We want our own street skateboard for kids and young teens, roughly 8 to 14, sold complete through sports shops. The ones they get now are either toys that barely steer or adult boards that are too long and heavy for them. Ours should be a proper street board with a kick at both ends: push it, carve on it, step on either end to lift the other, slide its belly along a kerb. Riders go up to 65 kg. They'll roll off kerbs, hit stones and leave it in a damp shed all winter, and the steering must still adjust in spring.

Keep it under 800 mm long, 200 mm wide over everything and 2.3 kg. With all four wheels down it should turn inside a 1 m radius, measured to the middle of the board, and straighten itself when the rider stands level. The steering stiffness must be adjustable. Shops will fit their usual spares, so stick to the standard truck hole pattern (53.98 x 41.28 mm, 10-32 screws), 608 bearings (8 x 22 x 7 mm) and 5/16-24 axle nuts. Every nut and screw has to undo with an ordinary skate tool: 3/8, 1/2 and 9/16 inch sockets and a 1/8 inch key.

We're planning 50,000 boards a year at a middle price, so tooling is fine if it earns its keep, but this isn't a premium product. We're an ordinary sports goods maker. In house and through regular suppliers we can get sheet metal, turning and milling, plastics and rubber moulding, welding, castings, forgings, woodwork, composites, heat treatment, plating and paint, plus the usual catalogue hardware.

---

## What a 65 kg rider does to it

65 kg is 640 N. I use 750 N, which covers clothes and a school bag, and work four cases:

- **Standing between the trucks:** with the axles 384 mm apart, 750 × 384 / 4 = 72 N·m in the deck.
- **Stepping on the nose's tip, the longer end:** 138 mm beyond the truck's flange, 103 N·m.
- **Dropping off a kerb, or catching one:** 1,500 N on one truck, at worst on one wheel.
- **A stone stopping one wheel:** 750 N backwards, 69 mm from the board's middle.

## A deck short enough for a child, with room on both kicks

The deck is 710 × 180 × 11.5 mm. The nose runs 150 mm past its outer screws and the tail 142 mm, enough for a shoe on either. Both kicks rise at 18° and start beyond the truck flanges, so the trucks sit on flat wood. The rails curve up 6.5 mm between the trucks, which gives the feet an edge to press on. This fades to 1 mm at the kicks.

Maple plywood suits the load. Treated as a flat 11.5 mm plate of about 10 GPa, it sags 4 mm under the standing rider. With the cross plies and curved rails allowed for, I estimate 26 MPa standing and 32 MPa at the nose. Maple breaks near 100 MPa. A 1,500 N landing on the nose's tip sets the thickness, as it doubles the stress there: a 10 mm deck would see about 85 MPa, near breaking, and this one sees 85 × (10 / 11.5)² = 64 MPa.

## Turning inside a metre

Axles 192 mm either side of the middle must each steer atan(192 / 1000) = 10.9°. Each hanger swings about a line from a ball near the deck to an eye on the kingpin. That line slopes at 34.5°, and tan(steer) = sin(lean) × tan(slope), so the deck must lean just over 16°.

At 16° the deck comes down 78 × tan 16° = 22 mm over the tread's outer edge. A 52 mm wheel with its axle 53 mm below the deck has 27 mm, and the raised rail adds about 3 mm, so some 8 mm remains. A 60 mm wheel would halve that. As drawn, the wheel touches the deck at about 22.6° of lean and 15° of steer. That would throw the rider, so stops cast on the baseplate must end the lean at 20°. The baseplate reaches only 28 mm from the middle and the wheel bears at 69 mm, so the hanger will lever on them against the soft cone bushing; whether the wheel still clears the deck under a 65 kg rider is to be tested. How tall the stops stand has to be worked out with the thickened hanger that they meet.

Two urethane bushings on the kingpin, one on each side of the eye, return the steering to the middle. Each is 1 mm taller than its room. The kingpin nut sets the preload, and splines under the kingpin's head stop it turning with the nut.

## Stones and kerbs

**Stem.** The stopped wheel puts 750 × 69 = 52 N·m on the hanger. Over the 46 mm between eye and ball, that is 1.1 kN sideways on the stem. A bare 9.5 mm pin, 15 mm below the ball where it meets the body, would see 1,100 × 15 / 84 mm³ = 196 MPa, above the roughly 160 MPa at which A380 yields. A gusset on each side brings the estimate to about 100 MPa.

**Kingpin.** A kerb that catches the truck with 1,500 N, levered about the ball, gives 1,500 × 43 / 26 = 2.5 kN at the eye. That acts 15.7 mm below the baseplate: 2,500 × 15.7 / 85 mm³ = 460 MPa. If one wheel takes it all, 2.2 kN sideways joins in: √(2.5² + 2.2²) = 3.3 kN, or about 610 MPa. Class 10.9 steel yields at 940.

**Axle.** 1,500 N on one tread's outer edge, 21.8 mm from the hanger, gives 1,500 × 21.8 / 49 mm³ = 670 MPa. This needs hardened and tempered alloy steel, at roughly 900 MPa.

## Options weighed

| Choice | Taken | Alternative | Why it loses |
|---|---|---|---|
| Deck | Maple plywood | Solid moulded polypropylene, 11.5 mm | Sags about 26 mm at 1.5 GPa; ribs would cure that but catch on kerbs |
| Rail curve | Routed into a thicker laminate | Pressed between double-curved forms | Less waste and unbroken plies, but costlier forms; a close call |
| Steering | One kingpin, two bushings | Two kingpins per truck | More parts and mass for lean we don't need |
| Axle | One rod through the hanger | Two stubs | Each stub's root must pass all its bending into aluminium |
| Hanger | Pressure die cast | Gravity cast | Tougher metal, but slower at 100,000 a year |

## How the pieces are made

| Piece | Material | Process and what it asks of the shape |
|---|---|---|
| Deck | Maple plywood | Twelve 1.5 mm veneers laminated over a form with the kicks, then routed, sanded and varnished; bends one way only |
| Baseplate | Aluminium A380 | Die cast, holes finished in a jig; 3° draft, hollow from the deck side |
| Hanger | Aluminium A380 | Die cast round the axle; drafted seats, pockets for even walls |
| Axle | 42CrMo4 | Wire, knurled, threads rolled, hardened, ground, zinc plated; no shoulders |
| Kingpin | 23MnB4 | Cold headed, splines and thread rolled, hardened, plated |
| Pivot cup, bushings | TPU | Moulded; walls under 8 mm |
| Cup washers | Steel DC01 | Stamped and cupped, zinc plated; one thickness |
| Axle washers | Steel DC01 | Blanked and pierced, zinc plated |
| Wheels | Urethane rubber | Cured in a shut mould; the section is too thick to inject without sinks |
| Spacers | Steel S235 | Parted from tube, zinc plated |

Bought in: abrasive grip tape, 608-2RS bearings, stainless countersunk 10-32 × 1 inch screws and nylon-insert nuts. The spacer is as long as the wheel's 10 mm web, so the axle nut clamps the inner rings without loading the balls.

## Order of assembly

1. Roll the tape onto the deck, trim and pierce it, and push the eight screws through.
2. Press kingpin and pivot cup into each baseplate. Add the large washer, barrel bushing, hanger with its axle, cone bushing, small washer and nut.
3. Raise each truck onto its four screws, kingpins toward the middle. The screws stand 13.5 mm out of the wood and locate it. Fit the nuts.
4. Press the bearings into the wheels with a spacer between them, then fit washer, wheel, washer and nut.

## Check against the brief

Not yet in the model that follows: the lean stops, the thicker hanger with R0.8 in its corners, the pivot cup bored to suit it, and axle tips and nuts that end inside the wheels' faces. All of them hold up its release.

| Target | Verdict |
|---|---|
| Under 800 mm long | Met: 710 |
| Under 200 mm wide | Met: 180 over deck and axle tips |
| Under 2.3 kg | Not settled: 2.1 by calculation as drawn, which leaves 0.2 kg for the thicker hangers and the stops, so the sum must be redone with them; the deck is 118,000 mm² × 11.5 mm × 0.7 g/cm³ = 0.95 kg |
| 1 m turn | Met by geometry: 192 / tan 13.2° = 0.82 m at 20° of lean; but not safe as drawn, since nothing ends the lean before a wheel meets the deck; the effort is to be tested |
| Returns to level, adjustable | Adjustable by the kingpin nut; return to be tested |
| 65 kg rider | Met by calculation for standing, at 26 MPa of about 100; landings to be tested |
| Stones and kerbs | Not met as drawn: a kerb caught on one wheel overloads the stem; to be tested once thickened |
| Standard spares and tools | Met: 53.98 × 41.28 mm holes, 608 bearings, 10-32 and 5/16-24 threads; nuts of 3/8, 1/2 and 9/16 inch, screws for a 1/8 inch key |
| Damp shed | Zinc on the truck steel, and stainless deck screws, as blackened ones would rust; whether the kingpin nut still turns after a damp winter is to be tested |
| Lifting either end | Met: 2.1 × 192 / 159, or about 2.5 kg, on the tail's tip lifts the nose, and the longer nose needs less |
| Belly slides | Room for them: 293 mm of bare wood between the baseplates; wear to be tested |
| Middle price | Not costed; open until parts and tooling are priced |

Weak spots, all open except the bent axle:

- Routing turns about half the blank into chips and lets plies run out at the rails. A pressed deck would last longer, and at this volume it may also be cheaper, so both must be costed before the forms are ordered.
- The corners between gussets, stem and wings are sharp. The estimate there is about 200 MPa, above yield, so the die needs R0.8 in them.
- A caught kerb is estimated to bring the hanger's eye root close to yield at its peak. With all 1,500 N on one wheel, the stem's 100 MPa also doubles, past yield. Both must be thickened, at some cost in mass, and the stem right into its pivot cup: 6 mm below the ball its pin sees 2,200 × 6 / 84 mm³ = 157 MPa. How much has to be worked out.
- At full lean the barrel bushing's edge is squeezed by over 40%. Test it for tears and lasting set; if it shows either, it must be taller.
- The axle tips stand 4.7 mm outside the wheels and will scrape. Burred threads can jam the nuts, so tips and nuts must move inside the wheels' faces.
- A bent axle means a new hanger.
- The axle's zinc has to survive the casting die; check the first castings.

design.py (build123d, millimetres) builds the pieces and their assembly, and ends with product, the parts list, where each made piece names the folder of its shop programs. Its other words: bodies: what moves as one, the first standing still; joins: how the copies of a body hold; joints: a tree, each at 0 in the pose drawn; stops: copies that meet at the end of a range; rolls: how it runs on the floor; order: each copy with the way it comes from, and how far; show: about six seconds of the product at work; along: threaded on before the wire is fixed; bends: pressed aside as the other moves; carries: the load of its use; yearly: how many are made in a year; spec: the ratings, loads, sizes and flows of such a product.

FILE: design.py
"""Youth street skateboard: a laminated maple deck on two cast trucks and four urethane wheels."""

from functools import cache
from math import acos, cos, degrees, pi, radians, sin, sqrt, tan

from build123d import *


INCH = 25.4
UNF_24, UNF_32 = INCH / 24, INCH / 32
UPWARD, FLIP = (Align.CENTER, Align.CENTER, Align.MIN), Rot(180, 0, 0)

# Deck: its origin lies on the underside, midway between the axles
NOSE, TAIL = 359, 351
DECK_T, EDGE_R = 11.5, 4.5
DECK_W, FLANK_R, TIP_R = 180, 150, 70  # outline from above
KICK_R, KICK_ANGLE = 220, 18
KICK_FROM = {1: 225, -1: 236}  # nose, tail
CONCAVE, KICK_CONCAVE, FADE_FROM, FADE_TO = 6.5, 1, 135, 250
FLAT_W = 58  # the strip that the trucks bear on
TAPE_T, TAPE_INSET = 0.8, 6

# Truck: its origin lies on the deck's underside above the axle, +x toward the pivot
AXLE_SPACING, AXLE_DROP = 384, 53
HOLES_X, HOLES_Y, HOLES_AT, HOLE_D = 53.98, 41.28, -10, 5.1  # standard 2 1/8 x 1 5/8 inch truck pattern
RAKE = 14  # kingpin and stem lean this far from upright, opposite ways
SEAT = Vector(-27, 0, -21)
BALL = Vector(15, 0, -10)  # centre of the pivot ball
SWING = 26.8  # each way, until a wheel meets the deck: 22.6 degrees of lean and 15 of steering
DRAFT = 3

# Baseplate
FLANGE_L, FLANGE_T, FLANGE_AT, FLANGE_R = 75, 5, -8, 4
FLANGE_W, BODY_W, WALL = 56, 24, 3
BOSS_REACH, SOCKET_REACH, VALLEY_R, CAST_R, LEDGE = 10, 10.5, 12, 1, 1.6
BOSS_T, SOCKET_D, SOCKET_DEPTH, SOCKET_SINK, RELIEF, LEAD_IN = 12, 16, 9.5, 6, 3.5, 0.5

# Kingpin, 3/8-24 UNF, and what is stacked on it
KINGPIN_D, KINGPIN_OUT, KINGPIN_THREAD = 3 / 8 * INCH, 37, 14
HEAD_D, HEAD_H, HEAD_R = 15, 4.5, 1
KINGPIN_HOLE, SPLINE_D, SPLINE_L = 9.6, 9.7, 10  # thread and shank pass the hole, and only the splines bite
CUP_T, CUP_R, CUP_HOLE = 1.21, 1.3, 9.8
LARGE_CUP_H, SMALL_CUP_H = 3.2, 2.7
BARREL_D, BARREL_H = 25, 13
CONE_D, CONE_TIP_D, CONE_H = 21.5, 17, 10.5
BUSHING_BORE, BUSHING_EDGE, SEAT_PLAY = 9.7, 0.5, 0.2
PRELOAD = 1  # each bushing is this much taller than its room under the nut

# Pivot cup: it sleeves the stem past the ball, then opens so that the stem can lean
BALL_D, PIVOT_PLAY, PIVOT_SLEEVE, PIVOT_MOUTH, PIVOT_GRIP = 9.5, 0.1, 2, 12.5, 0.3

# Hanger: its origin is the centre of the eye, z along the kingpin
EYE_D, EYE_H = 31, 8
HANGER_W, EYE_HOLE, EYE_WEB = 112, 14, 3
BEAM_R, BEAM_END_R, LOBE_R, GATE_LAND = 8, 7, 3.6, 0.3
FRONT_X, BACK_X = -7, 36  # reach of the body toward the eye and toward the stem
# From the middle to the end, in even steps: the share of that reach which is left, front and back
WINGS = [(1, 1), (1, 0.92), (0.94, 0.74), (0.64, 0.55), (0.38, 0.38), (0.22, 0.24), (0.13, 0.14), (0.07, 0.08), (0.03, 0.03), (0, 0)]
# From the socket's mouth down to the beam, in even steps: reach toward the eye, reach outward, half width
STEM_STEP, STEM_ROWS = 4.4, [(5.1, 5.3, 4.9), (6.5, 5.8, 4.8), (9.3, 6.1, 4.7), (12.6, 6.1, 4.5), (15, 5.7, 4.3), (15.3, 4.8, 3.9), (13, 3.3, 3.2), (8.5, 1.2, 2.4)]
GUSSET_T, GUSSET_ROWS = 5.6, [(6, 4.4), (15, 7.8), (25, 14.5)]  # beside the stem: depth below the ball and half width
# The cone's seat, which opens into a bowl for washer and nut to swing in: z and half axes
BOWL = [(-EYE_WEB / 2, 10.5, 10.5), (-1.9, 10.9, 10.9), (-3.4, 11, 11), (-3.8, 11.7, 15.5), (-12, 11.9, 19), (-33, 12.2, 22)]
ARCH_X, ARCH_Z, ARCH_R, ARCH_LEAN = 1, -3.6, 10, 20  # the cheeks beside the bowl run into the eye in an arch
POCKET_FLOOR, POCKET = 10, [(3.2, -13.8), (31, -14.8), (8, -4.2), (3.2, -2.6)]  # cored for an even wall

# Axle, 5/16-24 UNF, and wheels on 608 bearings
AXLE_D, AXLE_THREAD, THREAD_CHAMFER = 5 / 16 * INCH, 10.5, 0.5
AXLE_L = 180  # its tips end level with the deck's rails
WHEEL_D, WHEEL_FACE_D, WHEEL_MOUTH_D = 52, 36, 23
WHEEL_W, TREAD_W, WEB_W, WEB_BORE, SEAT_GRIP = 33, 18, 10, 16, 0.4
BEARING_BORE, BEARING_D, BEARING_W = 8, 22, 7
INNER_RING_D, SEAL_BORE, SEAL_D, SEAL_T, SEAL_SINK = 12.2, 12.6, 19.5, 0.7, 0.3
SHIM_D, SHIM_BORE, SHIM_T, SPACER_D = 12, 8.2, 0.76, 11

# Mounting screws, 10-32 UNF x 1 inch to ASME B18.3: the head's whole cone sits in the wood, and its rim in the tape
SCREW_D, SCREW_L = 0.19 * INCH, INCH
SCREW_HEAD, SCREW_HEAD_H, SINK_ANGLE, TAPE_HOLE = 9.8, 0.127 * INCH, 82, 10
SCREW_RIM = SCREW_HEAD_H - (SCREW_HEAD - SCREW_D) / 2 / tan(radians(SINK_ANGLE / 2))

# Lock nuts to ASME B18.16.6: thread, across flats, height
KINGPIN_NUT = KINGPIN_D, 9 / 16 * INCH, 9 / 32 * INCH  # thin pattern NTE: it carries only the cone bushing
AXLE_NUT = AXLE_D, INCH / 2, INCH / 4  # thin pattern NTE
MOUNTING_NUT = SCREW_D, 3 / 8 * INCH, 15 / 64 * INCH  # NM

DECK_Z = WHEEL_D / 2 + AXLE_DROP
KINGPIN = Location(SEAT, (0, -RAKE, 0))
SOCKET = Location(BALL, (0, RAKE, 0))
EYE_AT = CUP_T + BARREL_H + EYE_WEB / 2
CONE_END = EYE_AT + EYE_WEB / 2 + CONE_H
EYE = KINGPIN * Pos(0, 0, -EYE_AT)
AXLE = EYE.inverse() * Location((0, 0, -AXLE_DROP), (90, 0, 0))
STEM = EYE.inverse() * SOCKET
WHEEL_AT = HANGER_W / 2 + SHIM_T + BEARING_W + WEB_W / 2
TRUCK_HOLES = [(HOLES_AT + i * HOLES_X / 2, j * HOLES_Y / 2) for i in (-1, 1) for j in (-1, 1)]
DECK_HOLES = [(end * (AXLE_SPACING / 2 + x), end * y) for end in (1, -1) for x, y in TRUCK_HOLES]


def station(run):
    """The plane across the deck at that distance along its underside."""
    end = 1 if run > 0 else -1
    beyond = max(abs(run) - KICK_FROM[end], 0)
    turn = min(beyond / KICK_R, radians(KICK_ANGLE))
    straight = beyond - KICK_R * turn
    x = abs(run) - beyond + KICK_R * sin(turn) + straight * cos(turn)
    z = KICK_R * (1 - cos(turn)) + straight * sin(turn)
    return Plane((end * x, 0, z), x_dir=(0, 1, 0), z_dir=(cos(turn), 0, end * sin(turn)))


def concave_radius(run):
    """The rails curve up from the flat strip, less and less toward the kicks."""
    fade = min(max((abs(run) - FADE_FROM) / (FADE_TO - FADE_FROM), 0), 1)
    rise = KICK_CONCAVE + (CONCAVE - KICK_CONCAVE) * (1 + cos(pi * fade)) / 2
    return ((DECK_W - FLAT_W) / 2) ** 2 / (2 * rise)


def layer(low, high):
    """The deck's curved shape between two heights above its underside, before it is trimmed."""
    with BuildPart() as shell:
        for run in range(-390, 391, 15):
            radius = concave_radius(run)
            angle = degrees((DECK_W / 2 + 15 - FLAT_W / 2) / radius)
            with BuildSketch(station(run)):
                with BuildLine():
                    tips = []
                    for h in (low, high):
                        Line((-FLAT_W / 2, h), (FLAT_W / 2, h))
                        tips.append([JernArc((s * FLAT_W / 2, h), (s, 0), radius - h, s * angle) @ 1 for s in (1, -1)])
                    for a, b in zip(*tips):
                        Line(a, b)
                make_face()
        loft()
    return shell.part


def outline(inset=0):
    """Straight rails, and at each end two flank arcs and a tip arc."""
    sweep = acos((FLANK_R - DECK_W / 2) / (FLANK_R - TIP_R))
    taper = TIP_R + (FLANK_R - TIP_R) * sin(sweep)
    with BuildSketch() as plan:
        with BuildLine():
            rail = Line((taper - TAIL, inset - DECK_W / 2), (NOSE - taper, inset - DECK_W / 2))
            for start, end in ((rail @ 1, 1), (rail @ 0, -1)):
                flank = JernArc(start, (end, 0), FLANK_R - inset, end * degrees(sweep))
                TangentArc(flank @ 1, ((flank @ 1).X, -(flank @ 1).Y), tangent=flank % 1)
                mirror(flank, Plane.XZ)
            mirror(rail, Plane.XZ)
        make_face()
    return plan.sketch


def make_deck():
    # Its lowest eight plies lie as in a pressed deck, the third and sixth across; the four above, which only the rails keep, run lengthwise
    with BuildPart() as deck:
        add(layer(0, DECK_T))
        extrude(outline(), DECK_Z, both=True, mode=Mode.INTERSECT)
        rim = [f for f in deck.faces() if abs(f.normal_at().Z) < 0.01]
        fillet([e for f in rim for e in f.edges() if abs((e % 0.5).Z) < 0.9], EDGE_R)
        with Locations(*[(x, y, DECK_T) for x, y in DECK_HOLES]):
            CounterSinkHole(HOLE_D / 2, SCREW_HEAD / 2, counter_sink_angle=SINK_ANGLE)
    return deck.part


def make_grip_tape():
    # A bought sheet, rolled onto the deck, trimmed with a blade and pierced at the holes; the grit is drawn smooth
    with BuildPart() as tape:
        add(layer(DECK_T, DECK_T + TAPE_T))
        extrude(outline(TAPE_INSET), DECK_Z, both=True, mode=Mode.INTERSECT)
        with Locations(*DECK_HOLES):
            Hole(TAPE_HOLE / 2)
    return tape.part


def side_view(place, x, z):
    """A point of a slanted frame, as seen from the side."""
    p = (place * Pos(x, 0, z)).position
    return Vector(p.X, p.Z)


def socket_shape(grip=0):
    """The drilled socket about the pivot ball's centre, with the drill's 118 degree point. The cup is larger by its grip, behind a lead-in."""
    r, floor = SOCKET_D / 2, SOCKET_DEPTH - SOCKET_SINK
    with BuildPart() as shape:
        with BuildSketch(Plane.XZ):
            Polygon((0, -SOCKET_SINK), (r + grip / 2, -SOCKET_SINK), (r + grip / 2, 0), (r, floor), (0, floor + r / tan(radians(59))), align=None)
        revolve()
    return shape.part


def drafted_block(points, width):
    """A side profile that hangs from the deck and narrows downward, with round edges."""
    with BuildPart() as block:
        with BuildSketch(Plane.XZ) as profile:
            Polygon(*points, align=None)
            for valley in points[2:-2]:
                fillet(profile.vertices().sort_by_distance(valley)[0], VALLEY_R)
        extrude(amount=width, both=True)
        with BuildSketch():
            Rectangle(2 * FLANGE_L, width)
        extrude(amount=-AXLE_DROP, taper=DRAFT, mode=Mode.INTERSECT)
        top = block.faces().sort_by(Axis.Z)[-1]
        fillet([e for e in block.edges() if e not in top.edges()], CAST_R)
    return block.part


def make_baseplate(drilled=True):
    inner, outer = (Vector(FLANGE_AT + s * (FLANGE_L / 2 - LEDGE), -FLANGE_T) for s in (-1, 1))
    boss, socket = side_view(KINGPIN, -BOSS_REACH, 0), side_view(SOCKET, SOCKET_REACH, -SOCKET_SINK)
    slope = tan(radians(RAKE))
    valley = boss + Vector(1, slope) * (socket.X - boss.X + (socket.Y - boss.Y) / slope) / 2
    head_seat = [side_view(KINGPIN, x, BOSS_T) for x in (-HEAD_D / 2 - 1.5, HEAD_D)]
    floor = [side_view(KINGPIN, HEAD_D / 2 + 0.5, WALL), valley + (-CAST_R, WALL - CAST_R * slope)]
    relief = [Vector(outer.X - x, -RELIEF) for x in (1.5 + WALL, 1.5)]
    with BuildPart() as plate:
        with BuildSketch():
            with Locations((FLANGE_AT, 0)):
                RectangleRounded(FLANGE_L, FLANGE_W, FLANGE_R)
        extrude(amount=-FLANGE_T, taper=DRAFT)
        add(drafted_block([inner, boss, valley, socket, outer], BODY_W))
        fillet(plate.faces().filter_by(Plane.XY).sort_by(Axis.Z)[0].edges(), 0.6)
        # Hollows for the kingpin's head, above the valley and beside the socket's floor
        for (a, b), lean in ((head_seat, RAKE), (floor, DRAFT), (relief, 45)):
            mouth = a.X + a.Y * tan(radians(lean)), b.X - b.Y * tan(radians(DRAFT))
            add(drafted_block([(mouth[0], 0), a, b, (mouth[1], 0)], BODY_W - 2 * WALL), mode=Mode.SUBTRACT)
        if drilled:
            with Locations(*TRUCK_HOLES):
                Hole(HOLE_D / 2)
            with Locations(KINGPIN * Pos(0, 0, BOSS_T)):
                CounterSinkHole(KINGPIN_HOLE / 2, KINGPIN_HOLE / 2 + LEAD_IN, BOSS_T + 1, 90)
            with Locations(SOCKET):
                add(socket_shape(), mode=Mode.SUBTRACT)
            with Locations(SOCKET * Pos(0, 0, -SOCKET_SINK) * FLIP):
                CounterSinkHole(SOCKET_D / 2, SOCKET_D / 2 + LEAD_IN, 2 * LEAD_IN, 90)
    return plate.part


def bowl(wall=0):
    with BuildPart() as room:
        for z, x, y in BOWL:
            with BuildSketch(Plane.XY.offset(z)):
                Ellipse(x + wall, y + wall)
        loft(ruled=True)
    return room.part


def arch():
    """The room under the eye, right across the hanger."""
    foot = ARCH_Z - EYE_D
    with BuildPart() as room:
        with BuildSketch(Plane.XZ) as side:
            Polygon((-EYE_D, ARCH_Z), (-EYE_D, foot), (ARCH_X + EYE_D * tan(radians(ARCH_LEAN)), foot), (ARCH_X, ARCH_Z), align=None)
            fillet(side.vertices().sort_by_distance((ARCH_X, ARCH_Z))[0], ARCH_R)
        extrude(amount=HANGER_W / 2, both=True)
    return room.part


@cache
def hanger_pockets():
    """Two pockets in the outward face, beside the rib under the stem."""
    with BuildPart() as room:
        with BuildSketch(Plane.YZ.offset(POCKET_FLOOR)) as floor:
            Polygon(*POCKET, align=None)
            fillet(floor.vertices(), 1.2)
        extrude(amount=BACK_X, taper=-1.5)
        mirror(about=Plane.XZ)
        add(bowl(WALL), mode=Mode.SUBTRACT)
    return room.part


def make_hanger():
    axle, last = side_view(AXLE, 0, 0), len(WINGS) - 1
    beam, beam_front, beam_back = axle - (0, 0.5), axle - (BEAM_END_R, 0), axle + (BEAM_END_R, 0)
    with BuildPart() as hanger:
        # Body: each section is a belt round three circles, toward the eye, on the axle and toward the stem
        for k in range(-last, last + 1):
            front, back = WINGS[abs(k)]
            r_front, r_back, r_beam = (BEAM_END_R - 0.5 + (r - BEAM_END_R + 0.5) * sqrt(share) for r, share in ((LOBE_R, front), (LOBE_R, back), (BEAM_R, back)))
            circles = [(beam_front + (Vector(FRONT_X, 0) - beam_front) * front + (r_front, 0), r_front), (beam, r_beam),
                       (beam_back + (Vector(BACK_X, 0) - beam_back) * back - (r_back, 0), r_back)]
            with BuildSketch(Plane.XZ.offset(k * HANGER_W / 2 / last)):
                with BuildLine():
                    flanks = []
                    for (p, r), (q, s) in zip(circles, circles[1:] + circles[:1]):
                        out = (q - p).normalized().rotate(Axis.Z, -degrees(acos((r - s) / (q - p).length)))
                        flanks.append(Line(p + out * r, q + out * s))
                    for a, b in zip(flanks, flanks[1:] + flanks[:1]):
                        TangentArc(a @ 1, b @ 0, tangent=a % 1)
                make_face()
        loft()
        split(bisect_by=Plane.XY.offset(beam.Y - BEAM_R + GATE_LAND))  # flat where the gate is trimmed
        add(arch(), mode=Mode.SUBTRACT)
        # Stem: a round pin with a ball end in the cup; outside it flares toward the eye and runs out as a rib
        for k, (front, back, half) in enumerate([(BALL_D / 2,) * 3, *STEM_ROWS]):
            with BuildSketch(Plane(STEM).offset(-SOCKET_SINK - k * STEM_STEP)):
                with Locations(((back - front) / 2, 0)):
                    Ellipse((back + front) / 2, half)
        loft()
        with Locations(STEM * Pos(0, 0, -SOCKET_SINK)):
            Cylinder(BALL_D / 2, SOCKET_SINK, align=UPWARD)
        with Locations(STEM):
            Sphere(BALL_D / 2, arc_size1=0, align=UPWARD)
        # Gussets: they sweep from the stem into the wings, and carry its side load when one wheel is stopped
        for depth, half in GUSSET_ROWS:
            with BuildSketch(Plane(STEM).offset(-depth)):
                Ellipse(GUSSET_T / 2, half)
        loft()
        # Eye with its two bushing seats
        with BuildSketch(Plane.XZ) as rim:
            top = (EYE_D - EYE_H * tan(radians(DRAFT))) / 2, EYE_H / 2
            Polygon((0, -top[1]), (top[0], -top[1]), (EYE_D / 2, 0), top, (0, top[1]), align=None)
            fillet([v for v in rim.vertices() if v.X > 1 and abs(v.Y) > 1], CAST_R)
        revolve()
        with BuildSketch(Plane.XZ) as seat:
            r = (BARREL_D + SEAT_PLAY) / 2
            Polygon((0, EYE_WEB / 2), (r, EYE_WEB / 2), (r + EYE_H * tan(radians(DRAFT)), EYE_WEB / 2 + EYE_H), (0, EYE_WEB / 2 + EYE_H), align=None)
            fillet(seat.vertices().sort_by_distance((r, EYE_WEB / 2))[0], BUSHING_EDGE)
        revolve(mode=Mode.SUBTRACT)
        add(bowl(), mode=Mode.SUBTRACT)
        add(hanger_pockets(), mode=Mode.SUBTRACT)
        Hole(EYE_HOLE / 2)
        with Locations(AXLE):
            Hole(AXLE_D / 2)
    return hanger.part


def make_axle():
    # Knurled to either side of the bowl, so that the hanger cast round it holds it; drawn plain
    # The seats for the 608 bearings are ground to h6, and keep 0.03 to 0.05 of play once plated
    with BuildPart() as axle:
        Cylinder(AXLE_D / 2, AXLE_L)
        chamfer(axle.edges().filter_by(GeomType.CIRCLE), THREAD_CHAMFER)
    return axle.part


def make_kingpin():
    # Raised splines under the head bite into the baseplate and hold it against the nut; drawn as a plain band of half their height
    with BuildPart() as pin:
        with BuildSketch(Plane.XY.offset(BOSS_T)):
            Circle(KINGPIN_D / 2)
        extrude(amount=-BOSS_T - KINGPIN_OUT)
        chamfer(pin.edges().sort_by(Axis.Z)[0], THREAD_CHAMFER)
        with BuildSketch(Plane.XY.offset(BOSS_T)):
            Circle(SPLINE_D / 2)
        extrude(amount=-SPLINE_L)
        with BuildSketch(Plane.XY.offset(BOSS_T)):
            Circle(HEAD_D / 2)
        extrude(amount=HEAD_H)
        fillet(pin.edges().sort_by(Axis.Z)[-1], HEAD_R)
    return pin.part


def make_pivot_cup():
    with BuildPart() as cup:
        add(socket_shape(PIVOT_GRIP))
        with BuildSketch(Plane.XZ):
            with BuildLine():
                dome = CenterArc((0, 0), (BALL_D + PIVOT_PLAY) / 2, 90, -90)
                Polyline(dome @ 1, dome @ 1 - (0, PIVOT_SLEEVE), (PIVOT_MOUTH / 2, -SOCKET_SINK), (0, -SOCKET_SINK), dome @ 0)
            make_face()
        revolve(mode=Mode.SUBTRACT)
    return cup.part


def dish(d, corner, floor, rim):
    """The inside or the outside of a cup washer."""
    with BuildPart() as shape:
        with Locations((0, 0, floor)):
            Cylinder(d / 2, rim - floor, align=UPWARD)
        fillet(shape.edges().sort_by(Axis.Z)[0], corner)
    return shape.part


def cup_washer(seat_d, height):
    with BuildPart() as washer:
        add(dish(seat_d + SEAT_PLAY + 2 * CUP_T, CUP_R + CUP_T, 0, height))
        add(dish(seat_d + SEAT_PLAY, CUP_R, CUP_T, height), mode=Mode.SUBTRACT)
        Hole(CUP_HOLE / 2)
    return washer.part


def make_large_cup_washer():
    return cup_washer(BARREL_D, LARGE_CUP_H)


def make_small_cup_washer():
    return cup_washer(CONE_TIP_D + 0.4, SMALL_CUP_H)


def bushing(road_d, deck_d, height):
    with BuildPart() as part:
        Cone(road_d / 2, deck_d / 2, height, align=UPWARD)
        chamfer(part.edges().filter_by(GeomType.CIRCLE), BUSHING_EDGE)
        Hole(BUSHING_BORE / 2)
    return part.part


def make_barrel_bushing():
    return bushing(BARREL_D - 0.3, BARREL_D, BARREL_H + PRELOAD)


def make_cone_bushing():
    return bushing(CONE_TIP_D, CONE_D, CONE_H + PRELOAD)


def make_wheel():
    seat = (BEARING_D - SEAT_GRIP) / 2  # for a 608 bearing
    with BuildPart() as wheel:
        with BuildSketch(Plane.XZ):
            with BuildLine():
                hub = Polyline((WEB_BORE / 2, 0), (WEB_BORE / 2, WEB_W / 2), (seat, WEB_W / 2), (seat, WEB_W / 2 + BEARING_W),
                               (WHEEL_MOUTH_D / 2, WHEEL_W / 2), (WHEEL_FACE_D / 2, WHEEL_W / 2))
                shoulder = TangentArc(hub @ 1, (WHEEL_D / 2, TREAD_W / 2), tangent=(1, 0))
                Polyline(shoulder @ 1, (WHEEL_D / 2, 0), hub @ 0)
            make_face()
            mirror(about=Plane.XZ)
        revolve()
    return wheel.part


def ring(bore, outside, height):
    with BuildPart() as part:
        Cylinder(outside / 2, height, align=UPWARD)
        Hole(bore / 2)
    return part.part


def make_spacer():
    return ring(SHIM_BORE, SPACER_D, WEB_W)


def make_axle_washer():
    return ring(SHIM_BORE, SHIM_D, SHIM_T)


def make_bearing_outer_ring():
    # The room of the balls is filled, and only the outward seal is drawn
    with BuildPart() as outer:
        add(ring(SEAL_BORE, BEARING_D, BEARING_W))
        chamfer(outer.edges().filter_by(GeomType.CIRCLE).group_by(SortBy.RADIUS)[-1], 0.3)
        with Locations((0, 0, BEARING_W)):
            Hole(SEAL_D / 2, SEAL_T + SEAL_SINK)
    return outer.part


def lock_nut(d, flats, height):
    with BuildPart() as nut:
        with BuildSketch():
            RegularPolygon(flats / 2, 6, major_radius=False)
        extrude(amount=0.7 * height)
        with BuildSketch(Plane.XZ):
            Polygon((0, 0), (flats / 2, 0), (flats, 0.35 * height), (flats / 2, 0.7 * height), (0, 0.7 * height), align=None)
        revolve(mode=Mode.INTERSECT)
        Cylinder(0.48 * flats, height, align=UPWARD)
        fillet(nut.edges().sort_by(Axis.Z)[-1], 0.15 * height)
        Hole(d / 2)
    return nut.part

def make_mounting_screw():
    with BuildPart() as screw:
        with BuildSketch(Plane.XZ):
            Polygon((0, 0), (0, -SCREW_L), (SCREW_D / 2, -SCREW_L), (SCREW_D / 2, -SCREW_HEAD_H), (SCREW_HEAD / 2, -SCREW_RIM), (SCREW_HEAD / 2, 0), align=None)
        revolve()
        chamfer(screw.edges().sort_by(Axis.Z)[0], 0.4)
        with BuildSketch():
            RegularPolygon(INCH / 16, 6, major_radius=False)  # for a 1/8 inch key
        extrude(amount=-2, mode=Mode.SUBTRACT)
    return screw.part


TRUCKS = [Pos(end * AXLE_SPACING / 2, 0, DECK_Z) * Rot(0, 0, turn) for end, turn in ((1, 0), (-1, 180))]
HUBS = [truck * Location((0, -side * WHEEL_AT, -AXLE_DROP), (side * 90, 0, 0)) for truck in TRUCKS for side in (1, -1)]  # z points outward
SEATS = [hub * turn * Pos(0, 0, WEB_W / 2) for hub in HUBS for turn in (FLIP, Rot())]  # the inner bearing, then the outer

if __name__ == "__main__":
    baseplate, kingpin, pivot_cup, hanger, axle = make_baseplate(), make_kingpin(), make_pivot_cup(), make_hanger(), make_axle()
    large_cup, small_cup, barrel, cone = make_large_cup_washer(), make_small_cup_washer(), make_barrel_bushing(), make_cone_bushing()
    wheel, spacer, washer, screw = make_wheel(), make_spacer(), make_axle_washer(), make_mounting_screw()
    inner_ring, outer_ring, seal = ring(BEARING_BORE, INNER_RING_D, BEARING_W), make_bearing_outer_ring(), ring(SEAL_BORE, SEAL_D, SEAL_T)
    kingpin_nut, axle_nut, mounting_nut = lock_nut(*KINGPIN_NUT), lock_nut(*AXLE_NUT), lock_nut(*MOUNTING_NUT)
    assembly = Compound(children=[
        Pos(0, 0, DECK_Z) * make_deck(),  # Deck-1
        Pos(0, 0, DECK_Z) * make_grip_tape(),  # Grip tape-1
        *[t * baseplate for t in TRUCKS],  # Baseplate
        *[t * KINGPIN * kingpin for t in TRUCKS],  # Kingpin
        *[t * SOCKET * pivot_cup for t in TRUCKS],  # Pivot cup
        *[t * KINGPIN * FLIP * large_cup for t in TRUCKS],  # Large cup washer
        *[t * EYE * Pos(0, 0, EYE_WEB / 2 - PRELOAD) * barrel for t in TRUCKS],  # Barrel bushing
        *[t * EYE * hanger for t in TRUCKS],  # Hanger
        *[t * EYE * AXLE * axle for t in TRUCKS],  # Axle
        *[t * KINGPIN * Pos(0, 0, -CONE_END) * cone for t in TRUCKS],  # Cone bushing
        *[t * KINGPIN * Pos(0, 0, -CONE_END - CUP_T) * small_cup for t in TRUCKS],  # Small cup washer
        *[t * KINGPIN * Pos(0, 0, -CONE_END - CUP_T) * FLIP * kingpin_nut for t in TRUCKS],  # Kingpin nut
        *[hub * wheel for hub in HUBS],  # Wheel
        *[hub * Pos(0, 0, -WEB_W / 2) * spacer for hub in HUBS],  # Spacer
        *[seat * inner_ring for seat in SEATS],  # Bearing inner ring
        *[seat * outer_ring for seat in SEATS],  # Bearing outer ring
        *[seat * Pos(0, 0, BEARING_W - SEAL_SINK - SEAL_T) * seal for seat in SEATS],  # Bearing seal
        *[seat * Pos(0, 0, BEARING_W) * washer for seat in SEATS],  # Axle washer
        *[seat * Pos(0, 0, BEARING_W + SHIM_T) * axle_nut for seat in SEATS[1::2]],  # Axle nut
        *[Pos(x, y, DECK_Z + DECK_T + SCREW_RIM) * screw for x, y in DECK_HOLES],  # Mounting screw
        *[Pos(x, y, DECK_Z - FLANGE_T) * FLIP * mounting_nut for x, y in DECK_HOLES],  # Mounting nut
    ])


def copies(numbers, *names):
    return [f"{name}-{n}" for name in names for n in numbers]


def put(names, way, travel):
    return {"put": names, "from": way, "travel": travel}


def made(name, material, finish, **more):
    return {name: {"folder": name.lower().replace(" ", "_"), "material": material, "finish": finish, **more}}


def thread(male, d, pitch, start, end):
    return {"male": male, "d": d, "pitch": pitch, "from": [0, 0, start], "to": [0, 0, end]}


def bought_nut(size, nut, pitch):
    return {"bought": f"nylon-insert lock nut {size}", "material": "steel", "finish": "zinc steel", "threads": [thread(False, nut[0], pitch, 0, nut[2])]}


def truck_steps(n):
    up, stem = (Plane(TRUCKS[n - 1] * place).z_dir for place in (KINGPIN, SOCKET))
    return [{"group": f"hanger {n}", "steps": [{"put": [f"Axle-{n}"]}, put([f"Hanger-{n}"], [0, 1, 0], AXLE_L)]},
            {"group": f"truck {n}", "steps": [
                {"put": [f"Baseplate-{n}"]}, put([f"Kingpin-{n}"], up, 60), put([f"Pivot cup-{n}"], -stem, 20),
                *[put([name], -up, 45) for name in copies([n], "Large cup washer", "Barrel bushing")],
                {"put": [f"@hanger {n}"], "path": [stem * -4.5, up * -45]},
                *[put([name], -up, 35) for name in copies([n], "Cone bushing", "Small cup washer", "Kingpin nut")]]},
            put([f"@truck {n}"], [0, 0, -1], 30)]


def wheel_steps(n):
    out, inner, outer = Plane(HUBS[n - 1]).z_dir, [2 * n - 1], [2 * n]
    return [{"group": f"wheel {n}", "steps": [
                {"put": [f"Wheel-{n}"]}, put(copies(inner, *BEARING), -out, 20), put([f"Spacer-{n}"], out, 30), put(copies(outer, *BEARING), out, 20)]},
            put(copies(inner, "Axle washer"), out, 40), put([f"@wheel {n}"], out, 45), put(copies(outer, "Axle washer"), out, 15), put([f"Axle nut-{n}"], out, 15)]


def pivot(n, name, on, moves):
    """A hanger swings about the line from its eye to its ball."""
    # The bushings hold no setting: they are springs that bring the hanger back to the middle
    eye, ball = ((TRUCKS[n - 1] * place).position for place in (EYE, SOCKET))
    return {"name": name, "type": "hinge", "on": on, "moves": moves, "at": eye, "axis": (ball - eye).normalized(), "range": [-SWING, SWING],
            "holds_by": [f"Barrel bushing-{n}", f"Hanger-{n}"], "lifted": True}


def carve(swing, roll, seconds):
    """The deck leans on both trucks at once, so that all four wheels stay down."""
    return {"move": {"lean": swing, "front steering": swing, "roll": roll}, "seconds": seconds}


BEARING = "Bearing inner ring", "Bearing outer ring", "Bearing seal"
ENDS = {2: "rear", 1: "front"}
WHEELS = {1: "front right wheel", 2: "front left wheel", 3: "rear left wheel", 4: "rear right wheel"}

product = {
    "name": "Youth street skateboard",
    "yearly": 50000,
    "pieces": {
        **made("Deck", "plywood", "maple"),
        "Grip tape": {"bought": "self-adhesive skateboard grip tape, 80 grit silicon carbide, sheet 9 x 33 inch x 0.8 mm", "material": "PVC", "finish": "#303134 plastic"},
        **made("Baseplate", "aluminium A380", "aluminium"),
        **made("Hanger", "aluminium A380", "aluminium"),
        **made("Axle", "alloy steel 42CrMo4", "zinc steel", threads=[thread(True, AXLE_D, UNF_24, s * AXLE_L / 2, s * (AXLE_L / 2 - AXLE_THREAD)) for s in (1, -1)]),
        **made("Kingpin", "bolt steel 23MnB4", "zinc steel", threads=[thread(True, KINGPIN_D, UNF_24, -KINGPIN_OUT, KINGPIN_THREAD - KINGPIN_OUT)]),
        **made("Pivot cup", "TPU", "black plastic"),
        **made("Barrel bushing", "TPU", "black plastic"),
        **made("Cone bushing", "TPU", "black plastic"),
        **made("Large cup washer", "steel DC01", "zinc steel"),
        **made("Small cup washer", "steel DC01", "zinc steel"),
        **made("Wheel", "rubber", "white plastic"),
        **made("Spacer", "mild steel S235", "zinc steel"),
        **made("Axle washer", "steel DC01", "zinc steel"),
        **{name: {"bought": "sealed skate bearing 608-2RS, 8 x 22 x 7", "material": material, "finish": finish}
           for name, material, finish in zip(BEARING, ("steel", "steel", "rubber"), ("steel", "steel", "#1f5f8b plastic"))},
        # It sets the steering's stiffness, from flush with the kingpin's tip (one turn looser) to two turns tighter; fixed as delivered here
        "Kingpin nut": bought_nut("3/8-24 UNF, thin", KINGPIN_NUT, UNF_24),
        "Axle nut": bought_nut("5/16-24 UNF, thin", AXLE_NUT, UNF_24),
        "Mounting nut": bought_nut("10-32 UNF", MOUNTING_NUT, UNF_32),
        "Mounting screw": {"bought": "stainless countersunk socket screw 10-32 UNF x 1 inch", "material": "stainless steel", "finish": "steel",
                           "threads": [thread(True, SCREW_D, UNF_32, -SCREW_HEAD_H, -SCREW_L)]},
    },
    "bodies": {
        **{f"{end} hanger": copies([n], "Hanger", "Axle") + copies([2 * n - 1, 2 * n], "Spacer", "Axle nut")
           + copies(range(4 * n - 3, 4 * n + 1), "Bearing inner ring", "Axle washer") for n, end in ENDS.items()},
        "deck": ["Deck-1", "Grip tape-1", *copies(range(1, 9), "Mounting screw", "Mounting nut"),
                 *copies(ENDS, "Baseplate", "Kingpin", "Pivot cup", "Large cup washer", "Barrel bushing", "Cone bushing", "Small cup washer", "Kingpin nut")],
        **{name: [f"Wheel-{n}", *copies([2 * n - 1, 2 * n], *BEARING[1:])] for n, name in WHEELS.items()},
    },
    "joins": [
        ["Grip tape-1", "Deck-1", "glue"],
        *[[f"{a}-{n}", f"{b}-{n}", how] for n in ENDS for a, b, how in (("Kingpin", "Baseplate", "press"), ("Pivot cup", "Baseplate", "press"), ("Hanger", "Axle", "overmould"))],
        *[[f"Bearing outer ring-{k}", f"Wheel-{(k + 1) // 2}", "press"] for k in range(1, 9)],
    ],
    "joints": [
        pivot(2, "lean", "rear hanger", "deck"),
        pivot(1, "front steering", "deck", "front hanger"),
        *[{"name": name, "type": "hinge", "on": f"{ENDS[(n + 1) // 2]} hanger", "moves": name, "at": HUBS[n - 1].position, "axis": [0, 1, 0]} for n, name in WHEELS.items()],
    ],
    "stops": [{"joint": joint, "at": side * SWING, "between": [f"Wheel-{n}", "Deck-1"]}
              for joint, side, n in (("front steering", -1, 1), ("front steering", 1, 2), ("lean", 1, 3), ("lean", -1, 4))],
    "bends": [[name, f"Hanger-{n}"] for n in ENDS for name in copies([n], "Barrel bushing", "Cone bushing")],
    "rolls": {"along": [1, 0, 0], "wheels": [[name, f"Wheel-{n}"] for n, name in WHEELS.items()]},
    "order": [
        {"put": ["Deck-1"]}, put(["Grip tape-1"], [0, 0, 1], 40),
        # The screws go through the deck first, so that their chamfered tips lead each truck to its place
        put(copies(range(1, 9), "Mounting screw"), [0, 0, 1], 30), *truck_steps(1), *truck_steps(2), put(copies(range(1, 9), "Mounting nut"), [0, 0, -1], 12),
        *[step for n in WHEELS for step in wheel_steps(n)],
    ],
    "show": [carve(14, 100, 1.5), carve(-14, 240, 2.5), carve(0, 320, 1.5)],
    "carries": [{"on": ["Deck-1"], "newtons": 750}],
    "spec": {"size": [NOSE + TAIL, AXLE_L, None], "grams": 2100},
}
